**Kick-off memo: vertical take-off surveillance drone**

A regional fire and coast watch service needs an electric fixed-wing drone that takes off and lands vertically, then cruises on its wing. Its crews work from clearings, piers and car parks, with no runway or catapult. We plan 24 aircraft a year.

**Mission**
- Carry 5 kg of changeable payload for three hours, mostly cruising at 80 km/h.
- Withstand 3 g in turns and gusts at full load.
- Carry a steerable camera under the nose that sees ahead, 60° to either side, and from the horizon to straight down.

**Interfaces**
- Existing payloads hang under the belly on four M4 screws, 80 mm across by 250 mm lengthwise. They reach 150 mm down, look through the floor of the aircraft, and need 12 V and data.
- The service's chargers take 44 V packs.

**Size and mass**
- 30 kg with batteries, without payload.
- Span up to 4.5 m. For the road, no piece longer than 3.3 m or higher than 1.3 m, and no wing piece longer than 2.2 m.

**Field use**
- It lands on grass and gravel, and must stand by itself on a 5° slope, also while the batteries are out.
- One person changes the batteries without tools.
- It waits in full sun between flights. Flying is in dry weather only.

**Safety**
- One stop on the outside cuts all motors. The hand that reaches for it stays at least 250 mm from any spinning blade.
- If anything changes position between hover and cruise, it must stay put when power fails. Lift power must be blocked until everything is proven to be in place.

Layout, materials, processes and suppliers are open.

---

**Three hours against hover**

The brief allows 30 kg plus 5 kg of payload. My own mass tally comes to about 34.4 kg before payload, so I size everything for 40 kg, or 392 N. Hover is short and needs a lot of power; cruise is long and needs little. Whatever lifts the aircraft is dead weight and drag for nearly the whole flight.

The simple layout puts lift rotors on fixed booms. I estimate 58 N of drag at 25 m/s with the lift gear in the stream, against 26 N without it. That more than doubles cruise power, so the lift gear has to disappear. Four arms swing 45° into a bay in the fuselage, and side doors shut over them. A separate pusher at the tail does the cruising.

The bay sets the rotor size. A stowed front arm has its pivot at Y -40, its rotor 525 mm further on and a 292 mm blade beyond that, so it ends at -857; the bay starts at -878. A 25-inch rotor would reach -882, through the bulkhead. I take 23-inch rotors and put two on each arm, one above and one below, turning opposite ways. Each then lifts 392 / 8 = 49 N in hover. One rotor per arm would have to lift 98 N with the same disc. Deployed, the blade tips pass 29 mm outside the line of the fuselage side.

**An arm that folds and locks**

I design the arm for 141 N, 1.4 times its hover share. At 525 mm that is 74 N m at the pivot. Two 6001 bearings 58 mm apart take it as 74 / 0.058 = 1,280 N each, about half their static rating. They sit in two 7075 plates, each milled in one set-up so that its four seats lie true to each other. The arm is 30 mm square 7075 tube with a 1.2 mm wall. Where the root fitting's tang ends, the stress is only about 50 MPa; the section is there for stiffness.

A servo of 8 N m rated torque turns each arm against some 3.3 N m of drag in cruise. It carries none of the lift. The turned posts between the plates stop the arm half a degree past each end. An 8 mm pin with a 10° tapered tip then locks it 30 mm from the pivot, both out and stowed. The pin's actuator has a self-locking screw, so it holds without power. I estimate 31 to 45 N to draw the pin under drag. An actuator with 30 N rated and 60 N peak would rely on its peak force, and a stall would rule out a vertical landing. So mine is rated for 60 N, a third above my highest estimate; it draws the pin in 1.3 s.

**Doors that clear wing, rotors and ground**

Doors hinged at the belly would hang to about 60 mm from the ground, in the grass. Mine hinge at the top and turn 180° to stand upright. A fixed belly pod lies between their lower parts, so under the wing the doors are shallow and their raised edge stays at Z 487, below the wing. A simple pushrod would come close to its dead centres over a half turn. A 26-tooth gear on the servo drives an 18-tooth pinion instead, and the servo turns only 125°. Magnets hold each door open and shut without power.

**Wing and skins**

With the lift spread evenly, each metre of span carries 98 N per g. At the fuselage wall that makes 176 N m, or 529 N m at 3 g. The joiner is 7075 tube, 26.8 mm outside and 20 mm inside, with a section modulus of 1,304 mm³. It sees 406 MPa and yields near 480. Each wing slides onto it and is held by one screw into a dowel behind it.

Carbon sandwich would be the light choice for the skins, but every skin would be laid up and cured by hand. I form 0.5 mm ABS instead, bond the halves and pour rigid foam between them. The foam supports the skins against wrinkling. This choice costs mass while the 30 kg are missed, so what carbon would save is to be worked out with the new wing.

At 24 aircraft a year I want no hard tooling beyond the forming and foam moulds. The bay's deck, keel and doors are 5052 sheet, laser-cut, then folded or rolled. Nose, tail cone, most ribs and control surfaces have double curves or many small features, so they are PA12 sintered from powder, with 1.3 mm walls in nose and cone. Tubes and bars are sawn from stock, and round parts are turned.

**Cruise, control and camera**

The pusher motor gives 3.6 N m at 5,400 rpm, or 2.0 kW. At 70% propeller efficiency and 25 m/s that is about 57 N, twice the clean drag. The full dynamic pressure at that speed, 383 Pa, on an aileron of 550 x 55 mm makes about 0.3 N m at its hinge; its servo gives 1.2 N m rated.

The camera ball turns on two hollow direct-drive motors, with a slip ring for pan. A brass weight balances the tilt axis. The belly behind the ball blocks the view aft.

**Power and leads**

Two 44 V, 22 Ah packs lie ahead of the wing, which brings the centre of gravity between the rotors. Hover draws about 150 A. Each arm gets two 4 mm² cores and a bus lead; they pass a grommet in the deck, loop at the pivot and run inside the tube. Each wing's plug meets its socket as the wing slides home. An interlock board reads arms, locks and doors. It lets the autopilot start the lift motors only with all arms out and locked and all doors open, and a dead switch reads as "not there".

**Building and servicing it**

The arms go into the lower pivot plate first, then the upper plate, pod roof and deck. Each fold servo and lock finds its own place on its shaft or guide before it is tightened. Pod, keel, bulkheads, legs, nose and tail follow, then covers, doors and wings. For a battery change, two thumb screws release a cover between the open doors, and cam buckles release the packs. The control surfaces are built in for good, so a damaged one means a new wing half, tailplane half or fin.

**Check against the brief**

- Mass 30 kg: missed, at an estimated 34.4 kg. The changes I call for add to it. With payload only 0.6 kg is left below the 40 kg I size for, so loads and hover must be worked out again with the new mass.
- Three hours: missed. Four minutes of hover take 10 Ah. The other 34 Ah, at about 30 A in cruise, last little more than an hour, and that runs the packs flat; a reserve is still to be set. Three hours would need some 100 Ah at 40 kg, 56 more than I have. Each kilogram of battery brings 5.9 Ah but takes 100 / 40 = 2.5 Ah to carry, so that means 56 / 3.4 = 16 kg more. Question to the buyer: may the 30 kg rise, or the three hours shrink? One hour without reserve takes 34.4 kg plus my changes, three at least 50.
- 80 km/h: missed. Thrust suffices on paper, but at 40 kg the wing of 1.17 m² needs a lift coefficient of 392 / (302 x 1.17) = 1.1 there, which is close to the stall; to be tested. The wing needs more chord, to be worked out with a margin to the stall. It must end within the pod's length, clear of the tall open doors, and hover is to be tested with it, as it covers more of the rotors.
- Payload: the screw pattern (80 x 250 mm), floor opening (92 x 234 mm), 12 V (5 A) and data are met. At 3 g, 5 kg centred between the screws puts 37 N on each of the four pegs that hang its frames; a pull test follows, also with the weight off centre. The belly is 228 mm up, so a 150 mm payload clears the ground by 78 mm.
- 3 g: missed. The joiner and the main spar hold by calculation, but at 1.5 times the load the joiner would see 609 MPa and yield. Beyond the main spar the thin outer one would yield without help from the skins, so the whole wing is to be tested. Joiner and main spar need thicker walls and the outer spar a larger tube, sized to hold 1.5 times that load without the skins, as aircraft practice asks; that is to be worked out with the new wing and the new mass.
- Camera view: met; tilt works from 20° up to 100° down, pan has no stop, and the nose is cut away ahead of the ball and beside it.
- 44 V: met, with two 12S packs.
- Size: met, with 3.99 m span, 2.98 m length, 1.17 m height and wing pieces of 1.89 m, against 4.5, 3.3, 1.3 and 2.2 m.
- 5° slope: I estimate it tips at 10° with the packs out; to be tested. About 17 N on the tail would also tip it then, so nobody may lean there until a fixed leg under the tail cone, still to be sized along with the 1.3 mm wall that has to carry it, catches it.
- Grass and gravel: to be tested. The legs suit vertical landings with up to about 0.5 m/s of drift, not a running landing.
- Battery change without tools: met; thumb screws, buckles and plugs open by hand, and a pack weighs 3.7 kg.
- Full sun: the covers have gaps and oversize screw holes to grow in; to be tested. The wing's ABS skins are bonded fast, so how hot they and the packs get under dark grey paint is to be worked out.
- Stop: met for a hand that comes from ahead or straight in from the side. Pulling the plug opens the main switch, which feeds all nine motors. The plug on the left of the nose is about 400 mm from the nearest rotor disc, and an arm reaching in straight from the side passes the disc at about 320 mm, which leaves 70 mm for half the arm's width. With the plug 80 mm further aft it would pass at only 240 mm. From aslant behind, a hand can come nearer than 250 mm, so the nose needs a mark that shows the way in. The plug's seat is turned 12° to follow the side of the nose.
- Holding without power: met for the arms at both ends of their travel, by the locks. Halfway it isn't shown: only the servo's gearing holds them, and without power the 3.3 N m of drag may drive it back. Halfway, the doors too are held only by their servos' gearing. A brake for each arm and each door is to be worked out and tested, as is the hold of the doors' magnets in the downwash and, shut, in the airstream.
- Blocked lift power: missed. The autopilot holds the lift motors still until the interlock board clears them, but their supply stays live; every switch is to be tested on each aircraft. The arms' supply needs its own power switch, closed only by the interlock board; while the rotors turn, it must stay closed even if the board fails. The rotors must stay parked in line with their arms without that supply, or the blades strike the bay as the arms swing. How the switch holds itself closed, and what keeps the rotors parked, are to be worked out.

The model that follows doesn't yet have the wing with more chord and its stronger spars, the tail leg, the brakes for arms and doors, the mark at the stop, or the arms' own power switch and a rotor parking that holds without their supply. All of them hold up its release.

design.py (build123d, millimetres) builds the pieces and their assembly, and ends with product, the parts list, where each made piece names the folder of its shop programs. Its other words: bodies: what moves as one, the first standing still; joins: how the copies of a body hold; joints: a tree, each at 0 in the pose drawn; stops: copies that meet at the end of a range; loops: pins that close a linkage; couples: gears, screws, belts and cables; cables: drawn only; order: each copy with the way it comes from, and how far; show: about six seconds of the product at work; carries: the load of its use; yearly: how many are made in a year; spec: the ratings, loads, sizes and flows of such a product; drives: what moves each axis; tools: tool points with their payload; balances: it walks, flies, swims or balances. Part 1 of 6:

FILE: design.py
"""Electric VTOL surveillance aircraft: eight lift rotors on four arms that stow behind side doors, tail pusher, nose turret.

X runs along the span (left is +X), Y aft, Z up."""

import math
from bisect import bisect
from functools import cache
from itertools import combinations, pairwise

from build123d import *


# Fuselage
HALF, BELLY, CORNER, TOP = 105, 228, 50, 556
BAY_FRONT, BAY_REAR = -878, 1000
BAY_MID, BAY = (BAY_FRONT + BAY_REAR) / 2, BAY_REAR - BAY_FRONT
SHEET, PANEL, BOND = 0.8, 0.6, 0.1  # deck and keel, doors and pod sides, glue line
SHELL, SLIDE, GLUE = 1.3, 0.3, 0.2  # sintered pieces: wall, and play of a sliding and of a bonded bore
DECK, DECK_TOP, DECK_BEND = 400, 490, 3
FLOOR = DECK + SHEET
PLATE, FLANGE = 2, 16  # bulkhead
DECK_LENGTH = BAY - 2 * PLATE
GEAR_GAP_X, GEAR_GAP_Z = 72, (385, 428)  # room for the door gears
KEEL_ANGLE = 24
SHOULDER = (80, 56)  # width and height of the upper corners
HUMP, COVER_RIM, COVER_HALF, COVER_WALL, COVER_DRAFT = 66, 476, 106.6, 1, 1.5
COVER_JOINT, COVER_GAP, COVER_HOLE = 240, 0.7, 4.5  # gaps and holes let the covers grow in the sun
COVER_SCREW_Z, COVER_SCREW_Y = 484, (-901, -656, -201, 201, 276, 591, 901)  # from the middle of the bay
DECK_SLOT, DECK_DATUM = (5.4, 3.4), COVER_SCREW_Y[3]  # the deck's wall has one round hole, which places the longeron, and slots for the other cover screws
BATTERY_JOINT, THUMB_SCREW_IN, THUMB_SEAT, RIM_CLIPS = -560, 11, COVER_WALL + 0.35, (-530, -370, -210)  # the battery cover lifts off between the open doors
LONGERON = (3, 10, BAY - 2 * FLANGE - 4)
HOOP, HOOP_BAND = 6, 13
END_SCREWS = [(s * x, z) for x, z in ((72, 258), (82, 486)) for s in (1, -1)]  # nose and tail cone
END_HOLE = 4.8  # ISO 273 coarse for M4
END_PAD, END_PAD_TO = 4, [(s * x, z) for x, z in ((87, 240), (103, 486)) for s in (1, -1)]  # from each of these screws to the flange
HATCH, HATCH_Z, HATCH_SCREWS, HATCH_BOSS = (84, 66, 1), 334, (74, 56), 8
BAY_RIBS = (-740, -580, -420, -255, -140, 325, 480, 640, 800, 930)
RIB_WIDTH, RIB_DEPTH, RIB_SCREW_X = 6, 8, 80
STRUTS, STRUT_D, STRUT_THREAD = (-420, 480, 800), 8, 12
STRUT_LENGTH = DECK - RIB_DEPTH - BELLY - SHEET
DECK_WINDOW_X, DECK_WINDOW_W = 64, 52
DECK_WINDOWS = ((-845, -755), (-725, -595), (-550, -435), (-405, -290), (350, 465), (495, 625), (655, 785), (815, 915))
# y, half width, bottom, top, upper corner width and height, lower corner width and height
NOSE_ROWS = [(-1192, 7, 383, 396, 6, 6, 6, 6), (-1175, 24, 372, 418, 22, 29, 21, 13), (-1140, 47, 362, 450, 44, 60, 42, 23), (-1090, 71, 345, 484, 66, 86, 62, 42),
             (-1030, 89, 305, 512, 80, 88, 76, 80), (-970, 99, 254, 531, 84, 78, 78, 85), (-920, 104, 232, 546, 82, 64, 62, 62), (BAY_FRONT, HALF, BELLY, TOP, *SHOULDER, CORNER, CORNER)]
CONE_ROWS = [(BAY_REAR, HALF, BELLY, TOP, *SHOULDER, CORNER, CORNER), (1100, 104, 229, 553, 80, 60, 53, 53), (1200, 100, 241, 547, 78, 64, 60, 60), (1330, 92, 273, 530, 74, 70, 66, 66),
             (1450, 76, 312, 502, 66, 68, 62, 62), (1550, 56, 350, 471, 51, 52, 50, 50), (1595, 43, 367, 453, 41, 41, 41, 41)]
CONE_JOINT, CONE_END, LAP = 1330, CONE_ROWS[-1][0], 12
LAP_WALL, STRINGER = 3, (3, 6)
CHIN, RECESS_R, TURRET_HOLE = 382, 77, 98
PITOT_Z, PITOT_D, PITOT_OUT, PITOT_IN = 389.5, 6, 68, 24
INLET_WIDTH, INLET_TOP = 56, 248
INLET_LIP = -936  # the lower lip ends square, where the wall is at its full thickness
ARMING_AT, ARMING_TURN, ARMING, ARMING_WALL = (90, -1025, 430), 12, (22, 11, 32), 2  # turned to follow the nose's side, and far enough ahead of the rotors for an arm
AERIAL_X, AERIAL_Y, AERIAL_Z, AERIAL_D, AERIAL_SEAT = 52, (-925, 1080), 244, 8, 14  # low in the nylon nose and tail cone
AERIALS = {"Video aerial": (1, 105), "Radio aerial": (-1, 160)}  # side and length

# Belly pod and legs
POD_FRONT, POD_REAR, POD_TOP, POD_FRAME, POD_SIDE_TOP = -262, 332, 302, 14, 304
POD_MID, POD = (POD_FRONT + POD_REAR) / 2, POD_REAR - POD_FRONT
POD_SCREW_Z, POD_SCREWS = 294, (100, POD / 2 - POD_FRAME / 2)
NUT_PLATE = (3, 24, 10)
RAIL, RAIL_WALL = (15, 488, 25), 1.5
PAYLOAD, PAYLOAD_PATTERN, PAYLOAD_OPENING, PAYLOAD_LAP = 5, (80, 250), (92, 234), (8, 16)  # kg, on four M4 round an opening in the keel
PAYLOAD_FRAME, PAYLOAD_PEG, PAYLOAD_SOCKET_Y = 12, 6, 85
RAIL_Z = POD_TOP - SHEET - RAIL[2] / 2
BLOCK_WIDTH, BLOCK_STRUT, BLOCK_BOSS = 38, 3, 14
BLOCK_REACH, BLOCK_HEEL, BLOCK_LIP = 55, 12, 10  # the struts spread along the rails towards the pod's middle, and thicken towards the bow
LEG_Y, TRACK, LEG_T, LEG_BEND = 225, 512, 5, 40  # 7075-T6 bends cold at 8 thicknesses
LEG_TAPER = (50, 16)  # it starts so far below the shoulder, and ends so far above the knee
LEG_SHOULDER, LEG_KNEE, LEG_END, LEG_CHORD, LEG_FOOT = 108, 34, 3, 52, 22
LEG_SCREWS = [(x, y) for x in (40, -40) for y in (13, -13)]
LEG_ANGLE = math.degrees(math.atan2(BELLY - LEG_T / 2 - LEG_KNEE, TRACK / 2 - LEG_SHOULDER))
TIE_Z, TIE_T, TIE_WIDTH, TIE_PITCH = 188, 3, 30, 16
TIE_END, TIE_RELIEF, TIE_FILLET, TIE_SCREW_Z, TIE_THREAD = 14, 124, 3, 185, 10  # thick ends take the screws on the line of pull

# Doors
HINGE_X, HINGE_Z, HINGE_D, HINGE_WALL, HINGE_EYE = 110, 396, 8, 1, 13
DRIVE_EYE, DRIVE_EYE_ROOT = 16, (97, 386)  # on the bulkhead, behind the pinion, whose thrust it takes
DOOR_TOP, DOOR_NOTCH, DOOR_SPLIT, DOOR_GAP, DOOR_SWING = 398, 389, -193, 1, 180
DOOR_RIB, DOOR_RIB_DEPTH = 10, 5
DOOR_RIBS = {"front": (BAY_FRONT + 25, POD_FRONT - 10), "rear": (POD_REAR + 10, BAY_REAR - 25)}
SHORT_RIBS = {"front": (DOOR_SPLIT - 8,), "rear": (DOOR_SPLIT + 8,)}
DOOR_CLIPS, DOOR_CLIP = {"front": (-700, -540, -390), "rear": (78, 555, 765)}, 22  # hold the upper edge between the ribs
STIFFENER, STIFFENER_Z = (6, 1, POD_REAR - DOOR_SPLIT - 10), 309  # angle along the rear door's edge over the pod
MAGNET, OPEN_CATCH_Z, SHUT_CATCH_Z, CATCH_BOSS = (10, 3), 324, 286, 14  # on each full rib of a shut door
DOOR_SWITCH_Y, DOOR_SWITCH_Z, DOOR_SWITCH = {"front": -235, "rear": 600}, 425, (8, 9, 13)  # thread, length outside and inside the deck's wall
HINGE_TUBE = {"front": DOOR_SPLIT - BAY_FRONT - DOOR_GAP, "rear": BAY_REAR - DOOR_SPLIT - DOOR_GAP}
MODULE, PINION_TEETH, GEAR_TEETH, GEAR_FACE, BACKLASH = 1, 18, 26, 6, 0.1
GEAR_Y, PINION_HUB, PINION_BORE, PINION_PIN = 5.5, (13, 14), HINGE_D + 0.05, 10
SPRING_PIN = (3, 12, 0.6)  # ISO 8752: diameter, length and wall
GEAR_X = 91
GEAR_Z = HINGE_Z + math.sqrt((MODULE * (PINION_TEETH + GEAR_TEETH) / 2) ** 2 - (HINGE_X - GEAR_X) ** 2)
MESH = math.degrees(math.atan2(HINGE_X - GEAR_X, GEAR_Z - HINGE_Z))  # from straight down to the line of centres
PINION_TURN = 2.5 * 360 / PINION_TEETH  # back from there to the pins, which so stand nearly upright

# Servos: case length and width, output from the near end, over the ears, ear thickness, hole pitches, case above and below the ears, collar, spline
SERVO = dict(length=40.4, width=20, near=10.1, ears=54.5, ear=2.5, along=49.5, across=10, up=10, down=26.7, collar=1.6, spline=5.9, out=3.8)  # standard size, 25-tooth spline
BIG_SERVO = dict(length=60, width=30, near=14, ears=76, ear=3.5, along=68, across=16, up=16, down=40, collar=2, spline=8, out=5)

# Arms and their pivots
CENTRE_Y, PIVOT_X, PIVOT_Y, FOLD = 35, 55, 75, 45
OVERRUN = 0.5  # past each locked place to the stop
ARM, ARM_Z, ARM_SIDE, ARM_WALL = 525, 335, 30, 1.2
TUBE_FROM, TUBE_TO, TANG, TANG_BORE, TANG_DEPTH = 40, 482, 50, 24, 62
CABLE_IN, CABLE_HOLE, CABLE_OUT, CABLE_EXIT, ARM_BOLTS = 54, 16, 405, 20, (434, 470)
TANG_SCREWS, ARM_SLEEVE = ((50, -8), (80, 8)), (4.5, 8, 31)
PLATE_SCREWS, PLATE_THREAD, SET_SCREW_Z, SET_SCREW = ((19, -8), (19, 8)), 12, (-8, 8), (5, 8)  # hold lock plate and shaft fast to the root fitting
LEAD_TIES, LEAD_TIE_HOLE = ((-34, 17), (27, 23.5)), 4  # from the motors' axis
PIVOT_WEB, PIVOT_BOSS, PIVOT_TOP = 5, 10, 372
BEARING_6001, BEARING_6801 = (12, 28, 8, 17.1), (12, 21, 5, 14.9)  # bore, outside, width, inner ring
PIVOT_SEAT, PIVOT_BORE, JOURNAL, LEAD_IN = 28.02, 24, 12.005, 0.5  # G7 and k5 for the 6001: only the inner ring is tight
HEX_BAR, HEX, HEX_PLAY = 13, 12.7, 0.05  # across flats: the bar, and the half-inch hexagon that is ground on it
SPACER, END_FLOAT, LOCK_PLATE, LOCK_LEAD_IN = 8, 0.2, 4, 0.5
SHAFT_Z, SHAFT_TOP = POD_TOP + PIVOT_BOSS - BEARING_6001[2], 388
POST_D, POST_ALONG, POST_SPIGOT, POST_THREAD, STANDOFF_D = 12, 28, (8, 3), 16, 10
POST_LENGTH, POST_SEAT = PIVOT_TOP - POD_TOP - 2 * PIVOT_WEB, POST_SPIGOT[1] + 0.2
LOCK_R, LOCK_D, LOCK_STROKE, LOCK_TIP, LOCK_PIN, LOCK_EARS = 30, 8, 10, 344.5, 39.5, 26
LOCK_TAPER, GUIDE_D, GUIDE_SHOULDER = (5.5, 10), 10, (12, 7.5)  # length and angle of the pin's tip; its guide reaches down to the lock plate
DRIVE_FLOAT, SERVO_PLATE = 0.6, 4  # fold servo and lock actuator find their place on shaft and guide before they are tightened
FLAG_R, SWITCH_R = 45, 47
CRADLE_T, CRADLE_X, CRADLE_Y, CRADLE_TOP, CRADLE_BEND = 2, (24, 99), (-115, 190), 577, 2
CRADLE_FLOOR = FLOOR + CRADLE_T
MOTOR_PLATE, MOTOR_PCD, MOTOR_TWIST = 3, 32, 22.5
LIFT_MOTOR, PUSH_MOTOR = (71, 42, 51), (63, 60, 66)  # diameter, bell height, rotor seat
CAN_OUT, CAN_D, CAN_H, CAN_WALL, CAN_LID, CAN_HOLE_Z = 63, 44, 34, 1.2, 2.5, 7
ROTOR_HUB, ROTOR_PILOT, ROTOR_SCREWS, ROTOR_WASHER = 12, 10, 20, 2
LIFT_BLADE = [(9, 20, 9, 0), (35, 30, 8, 14), (70, 48, 6, 18), (115, 56, 5, 16), (170, 50, 4, 12), (225, 39, 3, 9), (270, 25, 2, 7), (292, 9, 1, 7)]  # radius, chord, thickness, angle
PUSH_BLADE = [(9, 20, 15, 0), (40, 27, 13, 35), (80, 48, 9, 39), (130, 58, 7, 26.5), (185, 52, 5, 19), (245, 38, 4, 15), (295, 22, 2, 12.5), (317, 9, 1, 11.5)]  # 16 inch pitch
PUSH_Z, PUSH_HUB, MOUNT_T, MOUNT_D, MOUNT_PCD, SPINNER = 410, 18, 4, 84, 73, (63, 58)
VENT_PCD, VENT_D = 65, 14  # beside the motor's base

# Wing, tailplane and fin
WING_Z, INCIDENCE, WING_TIP = 550, 2, 1995
WING_LE, WING_TE, TIP_SWEEP, TE_SWEEP, DROOP = -98, 277, 256, 2.2, 3.4
SKIN, SKIN_GLUE, SKIN_FROM, SKIN_TO, SPIGOT, ROOT_WALL = 0.5, 0.15, 150, 1658, 10, 1.8
INNER, SEAM = SKIN + SKIN_GLUE, SKIN_GLUE / 2  # a skin with its glue line; half the seam between two skins
BEAD, BEAD_INNER = 4, SKIN + GLUE  # the resin in a leading edge: its depth, and how far in it lies in the wing
WING_UPPER, WING_LOWER, TAIL_FOIL = (0.045, 0.1), (0.035, 0.075), (0.04, 0.075)  # fullness of nose and crown, in chords
WEDGE, WEDGE_ANGLE, BLUNT = 67, 6.3, 0.5  # the straight rear of every section
ROOT_FLANGE = 2  # of the bushes in the cradles, on which each wing's spar and root end
SPAR = dict(y=20, z=5.6, d=32, wall=1.3, start=CRADLE_X[1] + CRADLE_T / 2 + ROOT_FLANGE + BOND, end=1256)
OUTER_SPAR = dict(y=112, z=4, d=14, wall=1, start=860, end=1672)
JOINER = dict(d=26.8, wall=3.4, half=420)  # ground from tube 27 x 3.5
SPAR_SLEEVE = (JOINER["d"] + 0.1, 29, 25)  # bore before anodising, outside, length
DOWEL = dict(y=165, z=6, d=10, half=150, screw=136)
WING_RIBS, RIB_Y = {"D": (870, 6), "E": (1244, 12)}, (-8, 130)  # station and thickness of the two that tie spar and outer spar
SPAR_BLOCK_X, SPAR_BLOCK_Y, SPAR_BLOCK_R, SPAR_BLOCK_DRAFT = (175, 855), (-26, 64), 10, 2  # dense foam round the spar
LEAD_WAY = dict(y=76, z=8, d=12, start=80, end=1060)  # for the aileron's lead
PANEL_SOCKET, WING_PLUG = (12, 14, 1.5), (10, 22, 8, 8)  # diameter, length, flange; diameter and length of body and of nose
AILERON_X, VANE, VANE_CHORD, VANE_GAP, VANE_R, VANE_WALL = 1110, 272, 55, 6, 6.5, 0.9
HINGE_RUN, ROD_D, ROD_IN, ROD_FLOAT, DRIVE_PIN, COVE = 2 * VANE + VANE_GAP, 4, 12, 0.5, 25, 5
HORN, HORN_T, PUSHROD, PUSHROD_T, PUSHROD_EYE, SERVO_SEAT = 30, 3, 94, 4, 4.05, -17.5
FALSE_SPAR = (7.5, 11.5)  # ahead of the hinge
HATCH_X, HATCH_Y, HATCH_LAP = (-48, 6), (-135, -73), 9
WING_HATCH_SCREWS = [(x, y, z) for x in (-52.5, 10.5) for y, z in ((-122, -24), (-86, -19.5))]
TAIL_AT, TAIL_SWEEP, TAIL_NOSE, TAIL_TIP = (156, 1314, 461), 4, (183, 133), 787
TAIL_HATCH_X, TAIL_HATCH_Y, TAIL_HATCH_SCREW, TAIL_HATCH_SEAT = (-70, -4.5), (-134, -74), (-34, 10), 4
TAIL_SPAR = dict(y=1171, d=12, wall=1, half=720)
TAIL_DOWEL = dict(y=1262, d=8, half=146, screw=132)
FIN_AT, FIN_SWEEP, FIN_NOSE, FIN_TOP = (0, 1254, 595), 7.5, (248, 82), 1169
FIN_SPAR = dict(y=-175, lean=13, d=12, wall=1, start=-165, end=572, screw=-145)
FIN_DOWEL = dict(y=-42, d=6, start=-85, length=50)

# Turret, about the centre of the ball
TURRET_AT, TURRET_R, BALL_R, BALL_HALF, BALL_WALL = (0, -1021, 310), 65, 63.5, 39, 1.8
NECK_R, NECK_LIP, YOKE_TOP, CHEEK_X, CHEEK_SCREW = 56, 38, 67, 40, (20, 58)
RING_TOP, RING_T, RING_D, RING_PCD = CHIN - TURRET_AT[2], 2, 150, 140
DAMPER, DAMPER_PCD = (12, 20), 76
PAN_MOTOR, TILT_MOTOR = (47, 22, 13, 32), (40, 18, 8, 20)  # diameter, length, bore, screw circle
FACET, WINDOWS = 56, ((-9, 30), (18, 18))  # height and diameter of the daylight and thermal windows
CAMERA_SCREWS, LID_SCREW_Z, LID_D, LID_T = ((-24, 16), (-24, -16), (16, 20), (16, -20)), 43, 96, 2
HOUSING, TILT_SEAT, HOUSING_BED = (24, 7), 21.02, 0.5  # H7 for the 6801; the bed is of silicone
TILT_RANGE, TILT_PEG = (-22, 102), dict(r=38, angle=230, d=5, length=6)  # the stops lie 2 degrees past the working range
COUNTERWEIGHT, COUNTERWEIGHT_Y = (22, 16), 42  # balances the camera about the tilt axis

# Equipment on the deck: y, width, length, height
BATTERY, BATTERY_Y, TRAY_FOOT, TRAY_T, STRAP_Y, STRAP_W = (88, 190, 106), -430, 9, 2, 58, 20
TRAY_SCREWS = [(x, y) for x in (24, -24) for y in (80, -80)]
UNITS = {"Video link": (-822, 50, 70, 20), "Radio": (-750, 34, 56, 14), "Turret controller": (-690, 44, 44, 14), "Airspeed sensor": (-625, 24, 36, 12), "Power unit": (-217, 110, 60, 24),
         "Regulator": (-146, 70, 56, 22), "Flight regulator": (140, 44, 60, 16), "Satellite receiver": (720, 30, 44, 6), "Pusher controller": (865, 48, 96, 22)}
UNIT_EDGE, SOCKET_HIGH = 7, 5
AUTOPILOT_Y, AUTOPILOT, AUTOPILOT_TRAY, AUTOPILOT_FEET = 243, (44, 78, 18), (76, 90, 2), (60, 74)
BOARD_Y, BOARD, BOARD_HOLES, BOARD_STANDOFF = 408, (62, 130, 1.6), (52, 120), 10
OUT_PLUGS, STOWED_PLUGS, DOOR_PLUGS, LOCK_PLUGS = ([(s * 24, y + row) for s in (1, -1) for row in (0, 14)] for y in (-49, -21, 7, 35))  # on the board, arm by arm
SUPPLY_PLUG, SIGNAL_PLUG = (0, 57), (0, -57)

X, Y, Z = Vector(1, 0, 0), Vector(0, 1, 0), Vector(0, 0, 1)
CUT, KEEP = Mode.SUBTRACT, Mode.INTERSECT
SIDES = (1, -1)


def sin(a):
    return math.sin(math.radians(a))


def cos(a):
    return math.cos(math.radians(a))


def tan(a):
    return math.tan(math.radians(a))


def polar(r, a):
    return r * cos(a), r * sin(a)


def circle_of(d, count, start=0):
    return [polar(d / 2, start + 360 * k / count) for k in range(count)]


def corners_of(size):
    return [(i * size[0] / 2, j * size[1] / 2) for i in SIDES for j in SIDES]


def facing(at, along):
    return Location(Plane(tuple(at), z_dir=along))


def mirrored(place, flip="Y"):
    """Where the twin on the right side lies, for a piece that is symmetric across its own axis flip (or is the mirrored piece, with "X")."""
    plane = Plane(place)
    origin, x, z = (Vector(-v.X, v.Y, v.Z) for v in (plane.origin, plane.x_dir, plane.z_dir))
    return Location(Plane(origin, x_dir=-x if flip == "X" else x, z_dir=-z if flip == "Z" else z))


def paired(places, flip="Y"):
    return [*places, *(mirrored(p, flip) for p in places)]


# ---------------------------------------------------------------- features

def rod(at, along, d, length):
    return Solid.make_cylinder(d / 2, length, Plane(tuple(at), z_dir=along))


def slab(x, y, z):
    """A box between two values on each axis."""
    x, y, z = sorted(x), sorted(y), sorted(z)
    return Solid.make_box(x[1] - x[0], y[1] - y[0], z[1] - z[0], Plane((x[0], y[0], z[0])))


def both(v):
    return -v, v


ALL = both(2500)


def pegs(places, along, d, length, mode=Mode.ADD):
    add([rod(at, along, d, length) for at in places], mode=mode)


def holes(places, along, d, depth):
    pegs(places, along, d, depth, CUT)


def turn(*outline):
    """Revolves an outline of (radius, z) about Z."""
    revolve(Face(Wire.make_polygon([(r, 0, z) for r, z in outline])), Axis.Z)


def belt(*discs):
    """The face that a belt round the discs (x, y, radius), given anticlockwise, would enclose."""
    pairs = list(zip(discs, discs[1:] + discs[:1]))
    normals = [math.degrees(math.atan2(b[1] - a[1], b[0] - a[0]) - math.acos((a[2] - b[2]) / math.dist(a[:2], b[:2]))) for a, b in pairs]
    rim = lambda disc, a: Vector(*disc[:2]) + Vector(*polar(disc[2], a))
    edges = []
    for (a, b), first, second in zip(pairs, normals, normals[1:] + normals[:1]):
        edges += [Edge.make_line(rim(a, first), rim(b, first)), Edge.make_three_point_arc(rim(b, first), rim(b, first + (second - first) % 360 / 2), rim(b, second))]
    return Face(Wire(edges))


def sharp_corners(sketch):
    """The vertices at which two edges of a sketch meet at an angle."""
    ends = [(e @ t, e % t) for e in sketch.edges() for t in (0, 1)]
    kinks = [p for (p, a), (q, b) in combinations(ends, 2) if (p - q).length < 1e-4 and abs(a.dot(b)) < 0.999]
    return [v for v in sketch.vertices() if any((Vector(v) - p).length < 1e-4 for p in kinks)]


def serration(d):
    """The outline of a 25-tooth servo spline."""
    return [polar(d / 2 - 0.3 * (k % 2), 7.2 * k) for k in range(50)]


def walk(strip):
    """A bent strip is (start, heading, run, thickness) in XZ; its run holds lengths and (angle, inner radius). Yields each step's place, heading, length and angle along the middle."""
    at, heading, run, t = strip
    for step in run:
        angle, length = (step[0], math.radians(abs(step[0])) * (step[1] + t / 2)) if isinstance(step, tuple) else (0, step)
        yield at, heading, length, angle
        at, heading = advance(at, heading, length, angle), heading + angle


def advance(at, heading, length, angle, part=1, aside=0):
    chord = 2 * length / math.radians(angle) * sin(angle * part / 2) if angle else length * part
    way, now = heading + angle * part / 2, heading + angle * part
    return at[0] + chord * cos(way) - aside * sin(now), at[1] + chord * sin(way) + aside * cos(now)


def bent(strip, y):
    """The section of a bent strip at y."""
    rails = []
    for aside in both(strip[3] / 2):
        spots = [([Vector(x, y, z) for x, z in (advance(*step, part, aside) for part in (0, 0.5, 1))], step[3]) for step in walk(strip)]
        rails.append([Edge.make_three_point_arc(*p) if angle else Edge.make_line(p[0], p[2]) for p, angle in spots])
    a, b = rails
    return Face(Wire([*a, Edge.make_line(a[-1] @ 1, b[-1] @ 1), *b[::-1], Edge.make_line(b[0] @ 0, a[0] @ 0)]))


def strip_through(points, radius, t):
    """The strip whose middle runs through the corner points."""
    ways = [math.degrees(math.atan2(b[1] - a[1], b[0] - a[0])) for a, b in zip(points, points[1:])]
    angles = [0, *(b - a for a, b in zip(ways, ways[1:])), 0]
    back = [(radius + t / 2) * tan(abs(a) / 2) for a in angles]
    run = [step for k in range(len(ways)) for step in (math.dist(points[k], points[k + 1]) - back[k] - back[k + 1], (angles[k + 1], radius))]
    return points[0], ways[0], run[:-1], t


def channel(half, base, rim, radius, t):
    return strip_through([(t / 2 - half, rim), (t / 2 - half, base), (half - t / 2, base), (half - t / 2, rim)], radius, t)


def smooth(rows, run, s):
    """The row at s on curves that pass through the given rows without overshooting them."""
    steps = [b - a for a, b in zip(run, run[1:])]
    rates = [[(v - u) / h for u, v in zip(a, b)] for a, b, h in zip(rows, rows[1:], steps)]
    slopes = [rates[0], *([2 * p * q / (p + q) if p * q > 0 else 0 for p, q in zip(a, b)] for a, b in zip(rates, rates[1:])), rates[-1]]
    k = min(max(bisect(run, s) - 1, 0), len(steps) - 1)
    t, h = (s - run[k]) / steps[k], steps[k]
    return [(1 + 2 * t) * (1 - t) ** 2 * a + t * (1 - t) ** 2 * h * p + t * t * (3 - 2 * t) * b + t * t * (t - 1) * h * q for a, b, p, q in zip(rows[k], rows[k + 1], slopes[k], slopes[k + 1])]


def spaced(a, b, count):
    return [a + (b - a) * k / (count - 1) for k in range(count)]


def corner(y, start, tip, end, fullness):
    start, tip, end = (Vector(x, y, z) for x, z in (start, tip, end))
    return Edge.make_bezier(start, start + (tip - start) * fullness, end + (tip - end) * fullness, end)


def closed(curves):
    """A wire through the curves in turn, with straight lines between them."""
    return Wire([e for a, b in zip(curves, curves[1:] + curves[:1]) for e in (a, Edge.make_line(a @ 1, b @ 0))])


def section(y, half, low, high, top_x, top_z, foot_x, foot_z):
    return closed([corner(y, (half, high - top_z), (half, high), (half - top_x, high), 0.6), corner(y, (top_x - half, high), (-half, high), (-half, high - top_z), 0.6),
                   corner(y, (-half, low + foot_z), (-half, low), (foot_x - half, low), 0.5523), corner(y, (half - foot_x, low), (half, low), (half, low + foot_z), 0.5523)])


def hull_row(rows, y, wall=0):
    """The fuselage's row at y, a wall's thickness in from the outside."""
    run = [r[0] for r in rows]
    row, after = smooth(rows, run, y), smooth(rows, run, y + 1)
    side, low, high = (wall * math.hypot(1, after[i] - row[i]) for i in (1, 2, 3))
    return y, row[1] - side, row[2] + low, row[3] - high, row[4] - side, row[5] - high, row[6] - side, row[7] - low


@cache
def nose(wall=0):
    """The nose's outer body, or the room inside it; the sections crowd toward the tip."""
    tip = NOSE_ROWS[0][0]
    stations = [tip + (BAY_FRONT - tip) * (0.4 * u + 0.6 * u * u) for u in spaced(0, 1, 16)]
    if wall:
        stations = [*stations[2:-1], BAY_FRONT + 0.5]
    return Solid.make_loft([section(*hull_row(NOSE_ROWS, y, wall)) for y in stations])


@cache
def cone(start, end, wall=0):
    return Solid.make_loft([section(*hull_row(CONE_ROWS, y, wall)) for y in spaced(start, end, 2 + int((end - start) / 45))])


def end_section(y, wall=0):
    return Face(section(y, *hull_row(CONE_ROWS, BAY_REAR, wall)[1:]))


def crown(y):
    return TOP + HUMP * (1 - (2 * (y - BAY_MID) / BAY) ** 2)


def arch(y, wall, rim=COVER_RIM):
    """The top cover across the fuselage at y, from the left rim to the right one."""
    high = crown(y) - wall
    side = lambda z: COVER_HALF - wall - (z - COVER_RIM) * tan(COVER_DRAFT)
    knee, flat = high + wall - SHOULDER[1], HALF - SHOULDER[0]
    left = corner(y, (side(knee), knee), (side(high), high), (flat, high), 0.6)
    right = corner(y, (-flat, high), (-side(high), high), (-side(knee), knee), 0.6)
    return [Edge.make_line((side(rim), y, rim), left @ 0), left, Edge.make_line(left @ 1, right @ 0), right, Edge.make_line(right @ 1, (-side(rim), y, rim))]


def arch_wire(y, wall, rim):
    edges = arch(y, wall, rim)
    return Wire([*edges, Edge.make_line(edges[-1] @ 1, edges[0] @ 0)])


@cache
def hood(start, end, wall=0, rim=COVER_RIM):
    return Solid.make_loft([arch_wire(y, wall, rim) for y in spaced(start, end, 7)])


def surface(x, nose_y, tail_y, fullness, angle, side, wall=0, wedge=WEDGE, lift=0):
    """The upper (side 1) or lower surface of an aerofoil at x: its curved front, and a function for the points of its straight rear."""
    chord = tail_y - nose_y
    rear = lambda y: Vector(x, y, side * (BLUNT + (tail_y - y) * tan(angle) - wall / cos(angle)))
    front = chord - wedge
    return Edge.make_bezier(Vector(x, nose_y + wall, side * lift), Vector(x, nose_y + wall, side * (fullness[0] * chord - 1.5 * wall)),
                            Vector(x, nose_y + 0.22 * front, side * (fullness[1] * chord - 0.7 * wall)), rear(nose_y + 0.55 * front), rear(nose_y + front)), rear


def wing_edges(x):
    return WING_LE + TIP_SWEEP * (x / WING_TIP) ** 5, WING_TE - x * tan(TE_SWEEP)


def wing_surface(x, side, wall=0, lift=0):
    front, back = wing_edges(x)
    root = wing_edges(SKIN_TO)
    wedge = WEDGE * min(1, (back - front) / (root[1] - root[0]))
    return surface(x, front, back, WING_UPPER if side > 0 else WING_LOWER, WEDGE_ANGLE + side * DROOP, side, wall, wedge, lift)


def tail_surface(noses, root_taper):
    """The same for tailplane or fin, in the frame of its hinge: noses are the distances from hinge to leading edge at both ends of the hinge."""
    def at(x, side, wall=0, lift=0):
        taper = (noses[0] - noses[1]) / HINGE_RUN if x >= 0 else root_taper
        return surface(x, taper * x - noses[0], VANE_CHORD, TAIL_FOIL, WEDGE_ANGLE, side, wall, WEDGE, lift)
    return at


TAILPLANE, FIN = tail_surface(TAIL_NOSE, (TAIL_NOSE[0] - TAIL_NOSE[1]) / HINGE_RUN), tail_surface(FIN_NOSE, -0.06)


def aerofoil(kind, x, wall, end):
    """A whole section, cut off square at y = end."""
    (upper, above), (lower, below) = kind(x, 1, wall), kind(x, -1, wall)
    points = [upper @ 1, above(end), below(end), lower @ 1]
    return Wire([upper, *(Edge.make_line(a, b) for a, b in zip(points, points[1:])), lower])


def wing_body(start, end, wall=0, short=0):
    return Solid.make_loft([aerofoil(wing_surface, x, wall, wing_edges(x)[1] - short) for x in spaced(start, end, 2 + int((end - start) / 50))])


def tail_body(kind, start, end, wall=0, back=VANE_CHORD):
    return Solid.make_loft([aerofoil(kind, x, wall, back) for x in (start, end)])


def skin_section(kind, x, side, end):
    """The section of one skin, from the glue line at the leading edge to y = end."""
    (outer, outside), (inner, inside) = kind(x, side, 0, SEAM), kind(x, side, SKIN, SEAM)
    heel = [inside(end)]
    if heel[0].Z * side < SEAM:
        a, b = inside(end - 1), inside(end)
        heel = [Vector(x, end, side * SEAM), a + (b - a) * ((side * SEAM - a.Z) / (b.Z - a.Z))]
    points = [outer @ 1, outside(end), *heel, inner @ 1]
    return Wire([outer, *(Edge.make_line(a, b) for a, b in zip(points, points[1:])), inner, Edge.make_line(inner @ 0, outer @ 0)])


# ---------------------------------------------------------------- frames of reference

FRONT_END, REAR_END = Pos(0, BAY_FRONT, 0), Pos(0, BAY_REAR, 0) * Rot(0, 0, 180)
WING = Pos(0, 0, WING_Z) * Rot(-INCIDENCE, 0, 0)
TRAILING = Pos(AILERON_X, wing_edges(AILERON_X)[1], 0) * Rot(0, 0, -TE_SWEEP)  # in the wing
AILERON = TRAILING * Rot(-DROOP, 0, 0) * Pos(0, -VANE_CHORD, 0)  # in the wing; hinge frames have X along the hinge and Y aft
ELEVATOR = Pos(TAIL_AT) * Rot(0, 0, -TAIL_SWEEP)
RUDDER = Location(Plane(FIN_AT, x_dir=(0, sin(FIN_SWEEP), cos(FIN_SWEEP)), z_dir=-X))
TURRET = Pos(TURRET_AT)
PUSHER = Location(Plane((0, CONE_END, PUSH_Z), x_dir=Z, z_dir=Y))
CORNERS = [(1, -1), (1, 1), (-1, -1), (-1, 1)]  # front left, rear left, front right, rear right
PIVOTS = [(i * PIVOT_X, CENTRE_Y + j * PIVOT_Y) for i, j in CORNERS]
ARMS = [Pos(x, y, 0) * Rot(0, 0, j * (90 - i * FOLD)) for (x, y), (i, j) in zip(PIVOTS, CORNERS)]
STOWED_ARMS = [Pos(x, y, 0) * Rot(0, 0, j * 90) for (x, y), (i, j) in zip(PIVOTS, CORNERS)]
LOCKS = [(x, y - j * LOCK_R) for (x, y), (i, j) in zip(PIVOTS, CORNERS)]
SWITCHES = [tuple((arm * Pos(-SWITCH_R, 0, 0)).position)[:2] for arm in ARMS + STOWED_ARMS]
STOP = ((ARM_SIDE + POST_D) / 2 + POST_ALONG * sin(OVERRUN)) / cos(OVERRUN)
POSTS = [p for arm, (x, y), (i, j) in zip(ARMS, PIVOTS, CORNERS) for p in (tuple((arm * Pos(POST_ALONG, -i * j * STOP, 0)).position)[:2], (x - i * STOP, y + j * POST_ALONG))]
RAIL_X, RAIL_SCREWS = POSTS[0][0], [y for x, y in POSTS[:4:2]]  # under the outer posts
FOLD_SERVOS = [Location(Plane((x, y, CRADLE_FLOOR + BIG_SERVO["ear"]), x_dir=Y * -j, z_dir=-Z)) for (x, y), (i, j) in zip(PIVOTS, CORNERS)]
DOOR_SEAT = GEAR_Y - 0.2 - SERVO["collar"] - SERVO["up"]
DOOR_SERVOS = [Location(Plane((s * GEAR_X, DOOR_SEAT, GEAR_Z), x_dir=-Z, z_dir=Y)) for s in SIDES]  # on a bulkhead
CONTROL_SERVO = Location(Plane((SERVO_SEAT, -PUSHROD, 0), x_dir=Y, z_dir=X))  # in a hinge frame
ARM_CABLES = [(i * 84, CENTRE_Y + j * 128) for i, j in CORNERS]
DECK_CABLES = [(0, CENTRE_Y), (0, PAYLOAD_SOCKET_Y)]  # arm switches and payload
HOOPS = [BAY_MID + s * COVER_JOINT for s in SIDES]
THUMB_SCREWS = [facing((0, y, crown(y)), (0, crown(y - 0.5) - crown(y + 0.5), 1)) for y in (BATTERY_JOINT + THUMB_SCREW_IN, HOOPS[1] - THUMB_SCREW_IN)]
ARMING_SEAT = Location(Plane(ARMING_AT, x_dir=(sin(ARMING_TURN), cos(ARMING_TURN), 0), z_dir=(-cos(ARMING_TURN), sin(ARMING_TURN), 0)))
RIB_INSIDE = HALF - PANEL - BOND - DOOR_RIB_DEPTH  # of a shut door


def point(place, x=0, y=0, z=0):
    return (place * Pos(x, y, z)).position


def way(place, v):
    return point(place, *v) - point(place)


def ear_holes(servo):
    return [(servo["near"] - servo["length"] / 2 + x, y) for x, y in corners_of((servo["along"], servo["across"]))]


def servo_window(servo, z, play=0.25):
    return slab((servo["near"] + play, servo["near"] - servo["length"] - play), both(servo["width"] / 2 + play), z)


def unit_screws(name):
    y, _, length, _ = UNITS[name]
    return [(0, y + s * (length / 2 - UNIT_EDGE)) for s in SIDES]


def lying(points, z):
    return [(x, y, z) for x, y in points]


def shifted(points, y):
    return [(px, py + y) for px, py in points]


def spar_line(kind, y, z):
    """Where a tube that runs across the aircraft lies in a hinge frame: its middle and its direction."""
    return point(kind.inverse(), 0, y, z), way(kind.inverse(), X)


FIN_WAY = Vector(cos(FIN_SPAR["lean"]), sin(FIN_SPAR["lean"]), 0)


def on_fin(y, along):
    return Vector(0, y, 0) + FIN_WAY * along


# ---------------------------------------------------------------- fuselage

DECK_STRIP = channel(HALF, DECK + SHEET / 2, DECK_TOP, DECK_BEND, SHEET)
KEEL_ARC = polar(CORNER - SHEET / 2, -90 - KEEL_ANGLE)
KEEL_STRIP = ((CORNER - HALF + KEEL_ARC[0], BELLY + CORNER + KEEL_ARC[1]), -KEEL_ANGLE, [(KEEL_ANGLE, CORNER - SHEET), 2 * (HALF - CORNER), (KEEL_ANGLE, CORNER - SHEET)], SHEET)
ROOF_STRIP = channel(HALF - PANEL, POD_TOP - SHEET / 2, POD_TOP - 15, 1.5, SHEET)
LEG_POINTS = [(TRACK / 2, LEG_END), (TRACK / 2, LEG_KNEE), (LEG_SHOULDER, BELLY - LEG_T / 2)]
LEG_STRIP = strip_through([*((-x, z) for x, z in LEG_POINTS), *LEG_POINTS[::-1]], LEG_BEND, LEG_T)
TIE_TOP = TIE_Z + TIE_T / 2


def inside_leg(z):
    return LEG_SHOULDER + (BELLY - LEG_T / 2 - z) / tan(LEG_ANGLE) - LEG_T / 2 / sin(LEG_ANGLE)


TIE_SCREWS = [facing((s * inside_leg(TIE_SCREW_Z), y, TIE_SCREW_Z), (s * sin(LEG_ANGLE), 0, cos(LEG_ANGLE))) * Pos(0, 0, LEG_T) for s in SIDES for y in both(TIE_PITCH / 2)]
RIB_SCREWS = [(s * RIB_SCREW_X, y) for y in BAY_RIBS for s in SIDES]
POD_POSTS = (POD_FRONT + POD_FRAME / 2, POD_REAR - POD_FRAME / 2)
PAYLOAD_SCREWS, PAYLOAD_FRAMES = shifted(corners_of(PAYLOAD_PATTERN), CENTRE_Y), [CENTRE_Y + y for y in both(PAYLOAD_PATTERN[1] / 2)]
EQUIPMENT_SCREWS = [*(p for name in UNITS for p in unit_screws(name)), *shifted(corners_of(AUTOPILOT_FEET), AUTOPILOT_Y), *shifted(corners_of(BOARD_HOLES), BOARD_Y)]
STANDOFF = (4.5, 7, DECK - PIVOT_TOP + SHEET - BOND, STANDOFF_D, DECK - PIVOT_TOP)  # bore, spigot, length, and diameter and length of the body


def side_strip(top, side=1):
    """The section of a door or pod side, from its upper edge down round the corner to the keel."""
    return (side * (HALF - PANEL / 2), top), -90, [top - BELLY - CORNER, (-side * (89 - KEEL_ANGLE), CORNER - PANEL)], PANEL


def cradle_strip(side):
    inner, wall = (side * x for x in CRADLE_X)
    return strip_through([(inner, FLOOR + CRADLE_T / 2), (wall, FLOOR + CRADLE_T / 2), (wall, CRADLE_TOP)][::side], CRADLE_BEND, CRADLE_T)


def make_deck():
    with BuildPart() as deck:
        extrude(bent(DECK_STRIP, BAY_FRONT + PLATE), DECK_LENGTH, Y)
        add([slab((s * GEAR_GAP_X, s * 110), (y - FLANGE, y + FLANGE), GEAR_GAP_Z) for s in SIDES for y in (BAY_FRONT, BAY_REAR)], mode=CUT)
        with BuildSketch(Plane.XY.offset(DECK)):
            for start, end in DECK_WINDOWS:
                with Locations([(s * DECK_WINDOW_X, (start + end) / 2) for s in SIDES]):
                    RectangleRounded(DECK_WINDOW_W, end - start, 12)
            with Locations([(x, y + j * 9) for (x, y), (i, j) in zip(PIVOTS, CORNERS)]):  # fold servo and lock
                RectangleRounded(32, 96, 2)
            with Locations([(x, y + j * 4) for (x, y), (i, j) in zip(LOCKS, CORNERS)]):
                RectangleRounded(LOCK_EARS + 10, 26, 2)
            for places, d in ((POSTS, STANDOFF[1] + BOND), (ARM_CABLES + DECK_CABLES, CABLE_HOLE), ([*RIB_SCREWS, *((0, y) for y in STRUTS + POD_POSTS), *EQUIPMENT_SCREWS, *shifted(TRAY_SCREWS, BATTERY_Y)], 3.4)):
                with Locations(places):
                    Circle(d / 2)
        extrude(amount=SHEET, mode=CUT)
        with BuildSketch(Plane.YZ.shift_origin((0, BAY_MID, COVER_SCREW_Z))):
            with Locations((DECK_DATUM, 0)):
                Circle(DECK_SLOT[1] / 2)
            with Locations([(y, 0) for y in COVER_SCREW_Y if y != DECK_DATUM]):
                SlotOverall(*DECK_SLOT)
        extrude(amount=110, both=True, mode=CUT)
        holes([(-110, y, DOOR_SWITCH_Z) for y in DOOR_SWITCH_Y.values()], X, DOOR_SWITCH[0] + 0.4, 220)
    return deck.part


def make_longeron():
    with BuildPart() as longeron:
        Box(LONGERON[0], LONGERON[2], LONGERON[1])
        holes([(-2, y, 0) for y in COVER_SCREW_Y], X, 3, 4)
    return longeron.part


def make_keel():
    with BuildPart() as keel:
        extrude(bent(KEEL_STRIP, BAY_FRONT + PLATE), DECK_LENGTH, Y)
        holes([(0, y, BELLY) for y in STRUTS], Z, 3.4, SHEET)
        holes(lying([*PAYLOAD_SCREWS, *shifted(LEG_SCREWS, LEG_Y), *shifted(LEG_SCREWS, -LEG_Y)], BELLY), Z, 4.5, SHEET)
        with BuildSketch(Plane.XY.offset(BELLY)):
            with Locations((0, CENTRE_Y)):
                RectangleRounded(*PAYLOAD_OPENING, 12)
        extrude(amount=SHEET, mode=CUT)
    return keel.part


def make_payload_hatch():
    """Closes the keel when no payload is carried; a payload's base plate takes its place and its screws."""
    with BuildPart() as hatch:
        with BuildSketch():
            RectangleRounded(*(size + 2 * lap for size, lap in zip(PAYLOAD_OPENING, PAYLOAD_LAP)), 10)
            with Locations(corners_of(PAYLOAD_PATTERN)):
                Circle(2.25, mode=CUT)
        extrude(amount=PANEL)
    return hatch.part


def magnet_pockets(places, along, depth=MAGNET[1] + BOND):
    holes(places, along, MAGNET[0] + GLUE, depth)


def shut_catches(wall, rib):
    """A bracket on each side, from a frame's wall to a door's rib, which shuts against it and is held by its magnet."""
    for s in SIDES:
        add([slab((s * (RIB_INSIDE - 6), s * RIB_INSIDE), (wall, rib), (SHUT_CATCH_Z - CATCH_BOSS / 2, SHUT_CATCH_Z + CATCH_BOSS / 2)), rod((s * RIB_INSIDE, rib, SHUT_CATCH_Z), X * -s, CATCH_BOSS, 6)])
        magnet_pockets([(s * RIB_INSIDE, rib, SHUT_CATCH_Z)], X * -s)


def make_bulkhead():
    """Closes an end of the bay and carries two door hinges and their servos; the bay lies at +Y."""
    inside = SHEET + BOND
    with BuildPart() as bulkhead:
        extrude(end_section(PLATE, inside), FLANGE - PLATE, Y)
        extrude(end_section(PLATE, inside + 1.8), FLANGE, Y, mode=CUT)
        add(slab(ALL, ALL, (DECK_TOP + 4, 600)), mode=CUT)
        add(Solid.extrude(end_section(PLATE, 2).cut(end_section(PLATE, 3.8)), Y * (FLANGE - PLATE)).intersect(slab(ALL, ALL, (DECK_TOP, 600))))  # ledge for the cover
        add([slab((s * GEAR_GAP_X, s * 110), ALL, GEAR_GAP_Z) for s in SIDES], mode=CUT)
        extrude(end_section(0), PLATE, Y)
        add(slab(both(GEAR_GAP_X), (PLATE, FLANGE), (FLOOR + BOND, FLOOR + 2)))
        add([slab((s * 54, s * 56), (PLATE, 8), (BELLY + 2, DECK - 1)) for s in SIDES])
        add([slab((s * 68, s * 71), (-12, 0), (280, 472)) for s in SIDES])  # ribs that bridge the deck and the gear gaps
        with BuildSketch(Plane.XZ):
            add([belt((*screw, 8), (*to, 14)) for screw, to in zip(END_SCREWS, END_PAD_TO)])
            add(Plane.XZ.to_local_coords(end_section(0, 2)), mode=KEEP)
        extrude(amount=-PLATE - END_PAD)
        with BuildSketch(Plane.XZ):
            for s in SIDES:
                add(belt((s * HINGE_X, HINGE_Z, DRIVE_EYE / 2), (s * DRIVE_EYE_ROOT[0], DRIVE_EYE_ROOT[1], DRIVE_EYE / 2)))
        extrude(amount=-(GEAR_Y - 0.5))
        add([slab((s * (GEAR_X - 10), s * (GEAR_X + 10)), (DOOR_SEAT + SERVO["ear"], PLATE + 1.5), (GEAR_Z - 19, GEAR_Z + 39)) for s in SIDES])
        add([at * servo_window(SERVO, (0, SERVO["up"] + 2)) for at in DOOR_SERVOS], mode=CUT)
        holes([point(at, *p) for at in DOOR_SERVOS for p in ear_holes(SERVO)], Y, 2.8, 14)
        holes([(s * HINGE_X, 0, HINGE_Z) for s in SIDES], Y, HINGE_D + SLIDE, GEAR_Y)
        pegs([(x, 0, HATCH_Z + z) for x, z in corners_of(HATCH_SCREWS)], -Y, 6, HATCH_BOSS)
        with BuildSketch(Plane.XZ):
            with Locations((0, HATCH_Z)):
                RectangleRounded(HATCH[0] - 20, HATCH[1] - 12, 6)
            with Locations((0, 465)):  # cables and cooling air
                RectangleRounded(136, 100, 16)
        extrude(amount=-PLATE, mode=CUT)
        holes([(x, 0, z) for x, z in END_SCREWS], Y, END_HOLE, PLATE + END_PAD)
        holes([(x, PLATE, HATCH_Z + z) for x, z in corners_of(HATCH_SCREWS)], -Y, 2.3, PLATE + HATCH_BOSS)
        shut_catches(PLATE, DOOR_RIBS["front"][0] - BAY_FRONT)
        add([slab((s * (RIB_INSIDE - 1), s * (HALF - 2)), (PLATE, FLANGE), (SHUT_CATCH_Z - 2, SHUT_CATCH_Z + 2)) for s in SIDES])
    return bulkhead.part


def make_bulkhead_hatch():
    with BuildPart() as hatch:
        with BuildSketch():
            RectangleRounded(*HATCH[:2], 5)
            with Locations(corners_of(HATCH_SCREWS)):
                Circle(1.6, mode=CUT)
        extrude(amount=HATCH[2])
    return hatch.part


def hoop_seat(y):
    return Location(Plane((0, y + HOOP / 2, 0), x_dir=X, z_dir=-Y))


def hoop(y):
    """Lies in XY: a ring frame on the deck under the joint of two covers, at y behind the middle of the bay."""
    flat, inner = hoop_seat(y).inverse(), HALF - SHEET - BOND
    with BuildPart() as ring:
        with BuildSketch():
            add(flat * Face(arch_wire(y + HOOP / 2, COVER_WALL + 0.3, DECK_TOP + 0.5)))
            with Locations((0, (FLOOR + BOND + DECK_TOP + 1) / 2)):
                Rectangle(2 * inner, DECK_TOP + 1 - FLOOR - BOND)
            with Locations([(s * inner, FLOOR) for s in SIDES]):
                Circle(4, mode=CUT)
            with Locations([(s * inner, COVER_SCREW_Z + 8) for s in SIDES]):
                Rectangle(2 * LONGERON[0], LONGERON[1] + 17, mode=CUT)
            add(flat * Face(arch_wire(y + HOOP / 2, HOOP_BAND + 2, FLOOR + HOOP_BAND)), mode=CUT)
        extrude(amount=HOOP)
    return ring.part


FRONT_HOOP = 2 * BAY_MID - BATTERY_JOINT  # seen from the other end


def make_hoop():
    return hoop(HOOPS[0])


def make_front_hoop():
    return hoop(FRONT_HOOP)


def cover_block(y, screw):
    """Hooks under the hoop at y, and takes the insert for a thumb screw of the battery cover."""
    side, band = math.copysign(1, point(screw).Y - y), crown(y - HOOP / 2) - HOOP_BAND - 2 - BOND
    with BuildPart() as block:
        add(slab(both(7), (y + side * (HOOP / 2 + BOND), y + side * (THUMB_SCREW_IN + 6)), (band - 3, band + 20)))
        add(slab(both(7), (y - side * HOOP / 2, y + side * HOOP), (band - 3, band)))
        add([screw * slab(both(20), both(30), (-THUMB_SEAT, 20)), screw * rod((0, 0, 0), -Z, 5, 11)], mode=CUT)
    return block.part


def make_front_cover_block():
    return cover_block(BATTERY_JOINT, THUMB_SCREWS[0])


def make_rear_cover_block():
    return cover_block(HOOPS[1], THUMB_SCREWS[1])

def make_rim_clip():
    """Bonded to the deck's wall; the battery cover's rim drops in behind it."""
    wall, slot = HALF + BOND, COVER_HALF + SLIDE
    with BuildPart() as clip:
        with BuildSketch(Plane.XZ.shift_origin((0, 0, COVER_RIM))):
            Polygon((wall, -14), (wall + 1.4, -14), (slot + 2, -2), (slot + 2, 8), (slot + 1, 8), (slot, 5), (slot, -0.5), (wall, -0.5), align=None)
        extrude(amount=8, both=True)
    return clip.part


def cover(start, end):
    with BuildPart() as shell:
        loft([Face(Wire([*(a := arch(y, 0)), Edge.make_line(a[-1] @ 1, (b := arch(y, COVER_WALL))[-1] @ 1), *b[::-1], Edge.make_line(b[0] @ 0, a[0] @ 0)])) for y in spaced(start, end, 7)])
        add([rod((0, y, COVER_SCREW_Z), X * s, COVER_HOLE, 110) for y in cover_screws(start, end) for s in SIDES], mode=CUT)
    return shell.part


def cover_screws(start, end):
    return [BAY_MID + y for y in COVER_SCREW_Y if start < BAY_MID + y < end]


FRONT_COVER, BATTERY_COVER, CENTRE_COVER, END_COVER = ((a + COVER_GAP, b - COVER_GAP) for a, b in pairwise((BAY_FRONT + PLATE, BATTERY_JOINT, *HOOPS[::-1], BAY_REAR - PLATE)))
JOINER_AT, DOWEL_AT, LEAD_AT = (point(WING, 0, tube["y"], tube["z"]) for tube in (SPAR, DOWEL, LEAD_WAY))
COVER_HOLES = ((JOINER_AT, SPAR["d"] + 2), (DOWEL_AT, DOWEL["d"] + 6), (LEAD_AT, WING_PLUG[0] + 2))  # the wing passes the cover without touching it
JOINER_BUSH, DOWEL_BUSH = (SPAR_SLEEVE[0], 30, 12, 34, ROOT_FLANGE), (DOWEL["d"] + 0.1, 13, 10, 16, ROOT_FLANGE)  # bore, outside, length, flange


def make_front_cover():
    return cover(*FRONT_COVER)


def make_battery_cover():
    with BuildPart() as lid:
        add(cover(*BATTERY_COVER))
        add([at * rod((0, 0, 2), -Z, COVER_HOLE, 6) for at in THUMB_SCREWS], mode=CUT)
    return lid.part


def make_end_cover():
    return cover(*END_COVER)


def make_centre_cover():
    with BuildPart() as centre:
        add(cover(*CENTRE_COVER))
        for at, d in COVER_HOLES:
            holes([at - X * 110], X, d, 220)
    return centre.part


def make_bay_rib():
    """Crosses the bay's ceiling and ends in a hinge eye on each side."""
    with BuildPart() as rib:
        with BuildSketch(Plane.XZ):
            with Locations((0, DECK - RIB_DEPTH / 2)):
                Rectangle(2 * HINGE_X, RIB_DEPTH)
            with Locations([(s * HINGE_X, HINGE_Z) for s in SIDES]):
                Circle(HINGE_EYE / 2)
                Circle((HINGE_D + SLIDE) / 2, mode=CUT)
        extrude(amount=RIB_WIDTH / 2, both=True)
        pegs([(x, 0, DECK - RIB_DEPTH) for x in (0, *both(RIB_SCREW_X))], Z, 10, RIB_DEPTH)
        holes([(x, 0, DECK - RIB_DEPTH) for x in both(RIB_SCREW_X)], Z, 2.3, RIB_DEPTH)
        holes([(0, 0, DECK - RIB_DEPTH)], Z, 3.4, RIB_DEPTH)
    return rib.part


def make_strut():
    with BuildPart() as strut:
        turn((0, 0), (STRUT_D / 2, 0), (STRUT_D / 2, STRUT_LENGTH), (0, STRUT_LENGTH))
        holes([(0, 0, 0), (0, 0, STRUT_LENGTH - STRUT_THREAD)], Z, 3, STRUT_THREAD)
    return strut.part


def make_pod_roof():
    with BuildPart() as roof:
        extrude(bent(ROOF_STRIP, POD_FRONT + POD_FRAME), POD - 2 * POD_FRAME, Y)
        with BuildSketch(Plane.XY.offset(POD_TOP)):
            with Locations(POSTS):
                Circle(2.25)
            with Locations((0, CENTRE_Y)):
                RectangleRounded(64, 64, 12)
            with Locations((0, PAYLOAD_SOCKET_Y)):
                Circle((PANEL_SOCKET[0] + BOND) / 2)
            with Locations([(0, CENTRE_Y + s * 195) for s in SIDES]):
                RectangleRounded(140, 120, 16)
        extrude(amount=-SHEET, mode=CUT)
        holes([(-110, POD_MID + s * POD_SCREWS[0], POD_SCREW_Z) for s in SIDES], X, 3.4, 220)
    return roof.part


def make_nut_plate():
    """Bonded behind the roof's flange, it takes a screw of the pod's side."""
    with BuildPart() as plate:
        Box(*NUT_PLATE)
        holes([(-2, 0, 0)], X, 3, 4)
    return plate.part


RAIL_ACCESS = 8.2


def make_pod_rail():
    """Hangs from two posts of the pivot frame, and carries both leg blocks and both payload frames."""
    width, length, high = RAIL
    with BuildPart() as rail:
        with BuildSketch(Plane.XZ):
            RectangleRounded(width, high, 2)
            RectangleRounded(width - 2 * RAIL_WALL, high - 2 * RAIL_WALL, 2 - RAIL_WALL, mode=CUT)
        extrude(amount=length / 2, both=True)
        holes([(0, y, 0) for y in RAIL_SCREWS], Z, 4.5, high)
        holes([(0, y, 0) for y in RAIL_SCREWS], -Z, RAIL_ACCESS, high)
        holes([(-width, y, 0) for y in PAYLOAD_FRAMES], X, PAYLOAD_PEG + GLUE, 2 * width)
    return rail.part


def make_payload_frame():
    """Hangs by its pegs between the rails, and lies on the keel with two inserts for the payload's screws."""
    low, rail, seat = BELLY + SHEET, RAIL_X - RAIL[0] / 2 - BOND, PAYLOAD_PATTERN[0] / 2
    seats = [(s * seat, 0, low) for s in SIDES]
    with BuildPart() as frame:
        with BuildSketch(Plane.XZ):
            Polygon((0, low), (seat + 6, low), (rail, RAIL_Z - 11), (rail, RAIL_Z + 11), (0, RAIL_Z + 11), (0, RAIL_Z + 7), (rail - 3, RAIL_Z + 7), (rail - 3, RAIL_Z - 9), (seat + 4, low + 3), (0, low + 3), align=None)
            mirror(about=Plane.YZ)
        extrude(amount=PAYLOAD_FRAME / 2, both=True)
        pegs(seats, Z, 11, 12)
        holes(seats, Z, 5, 10)
        add([rod((s * rail, 0, RAIL_Z), X * s, PAYLOAD_PEG, 4) for s in SIDES])
    return frame.part
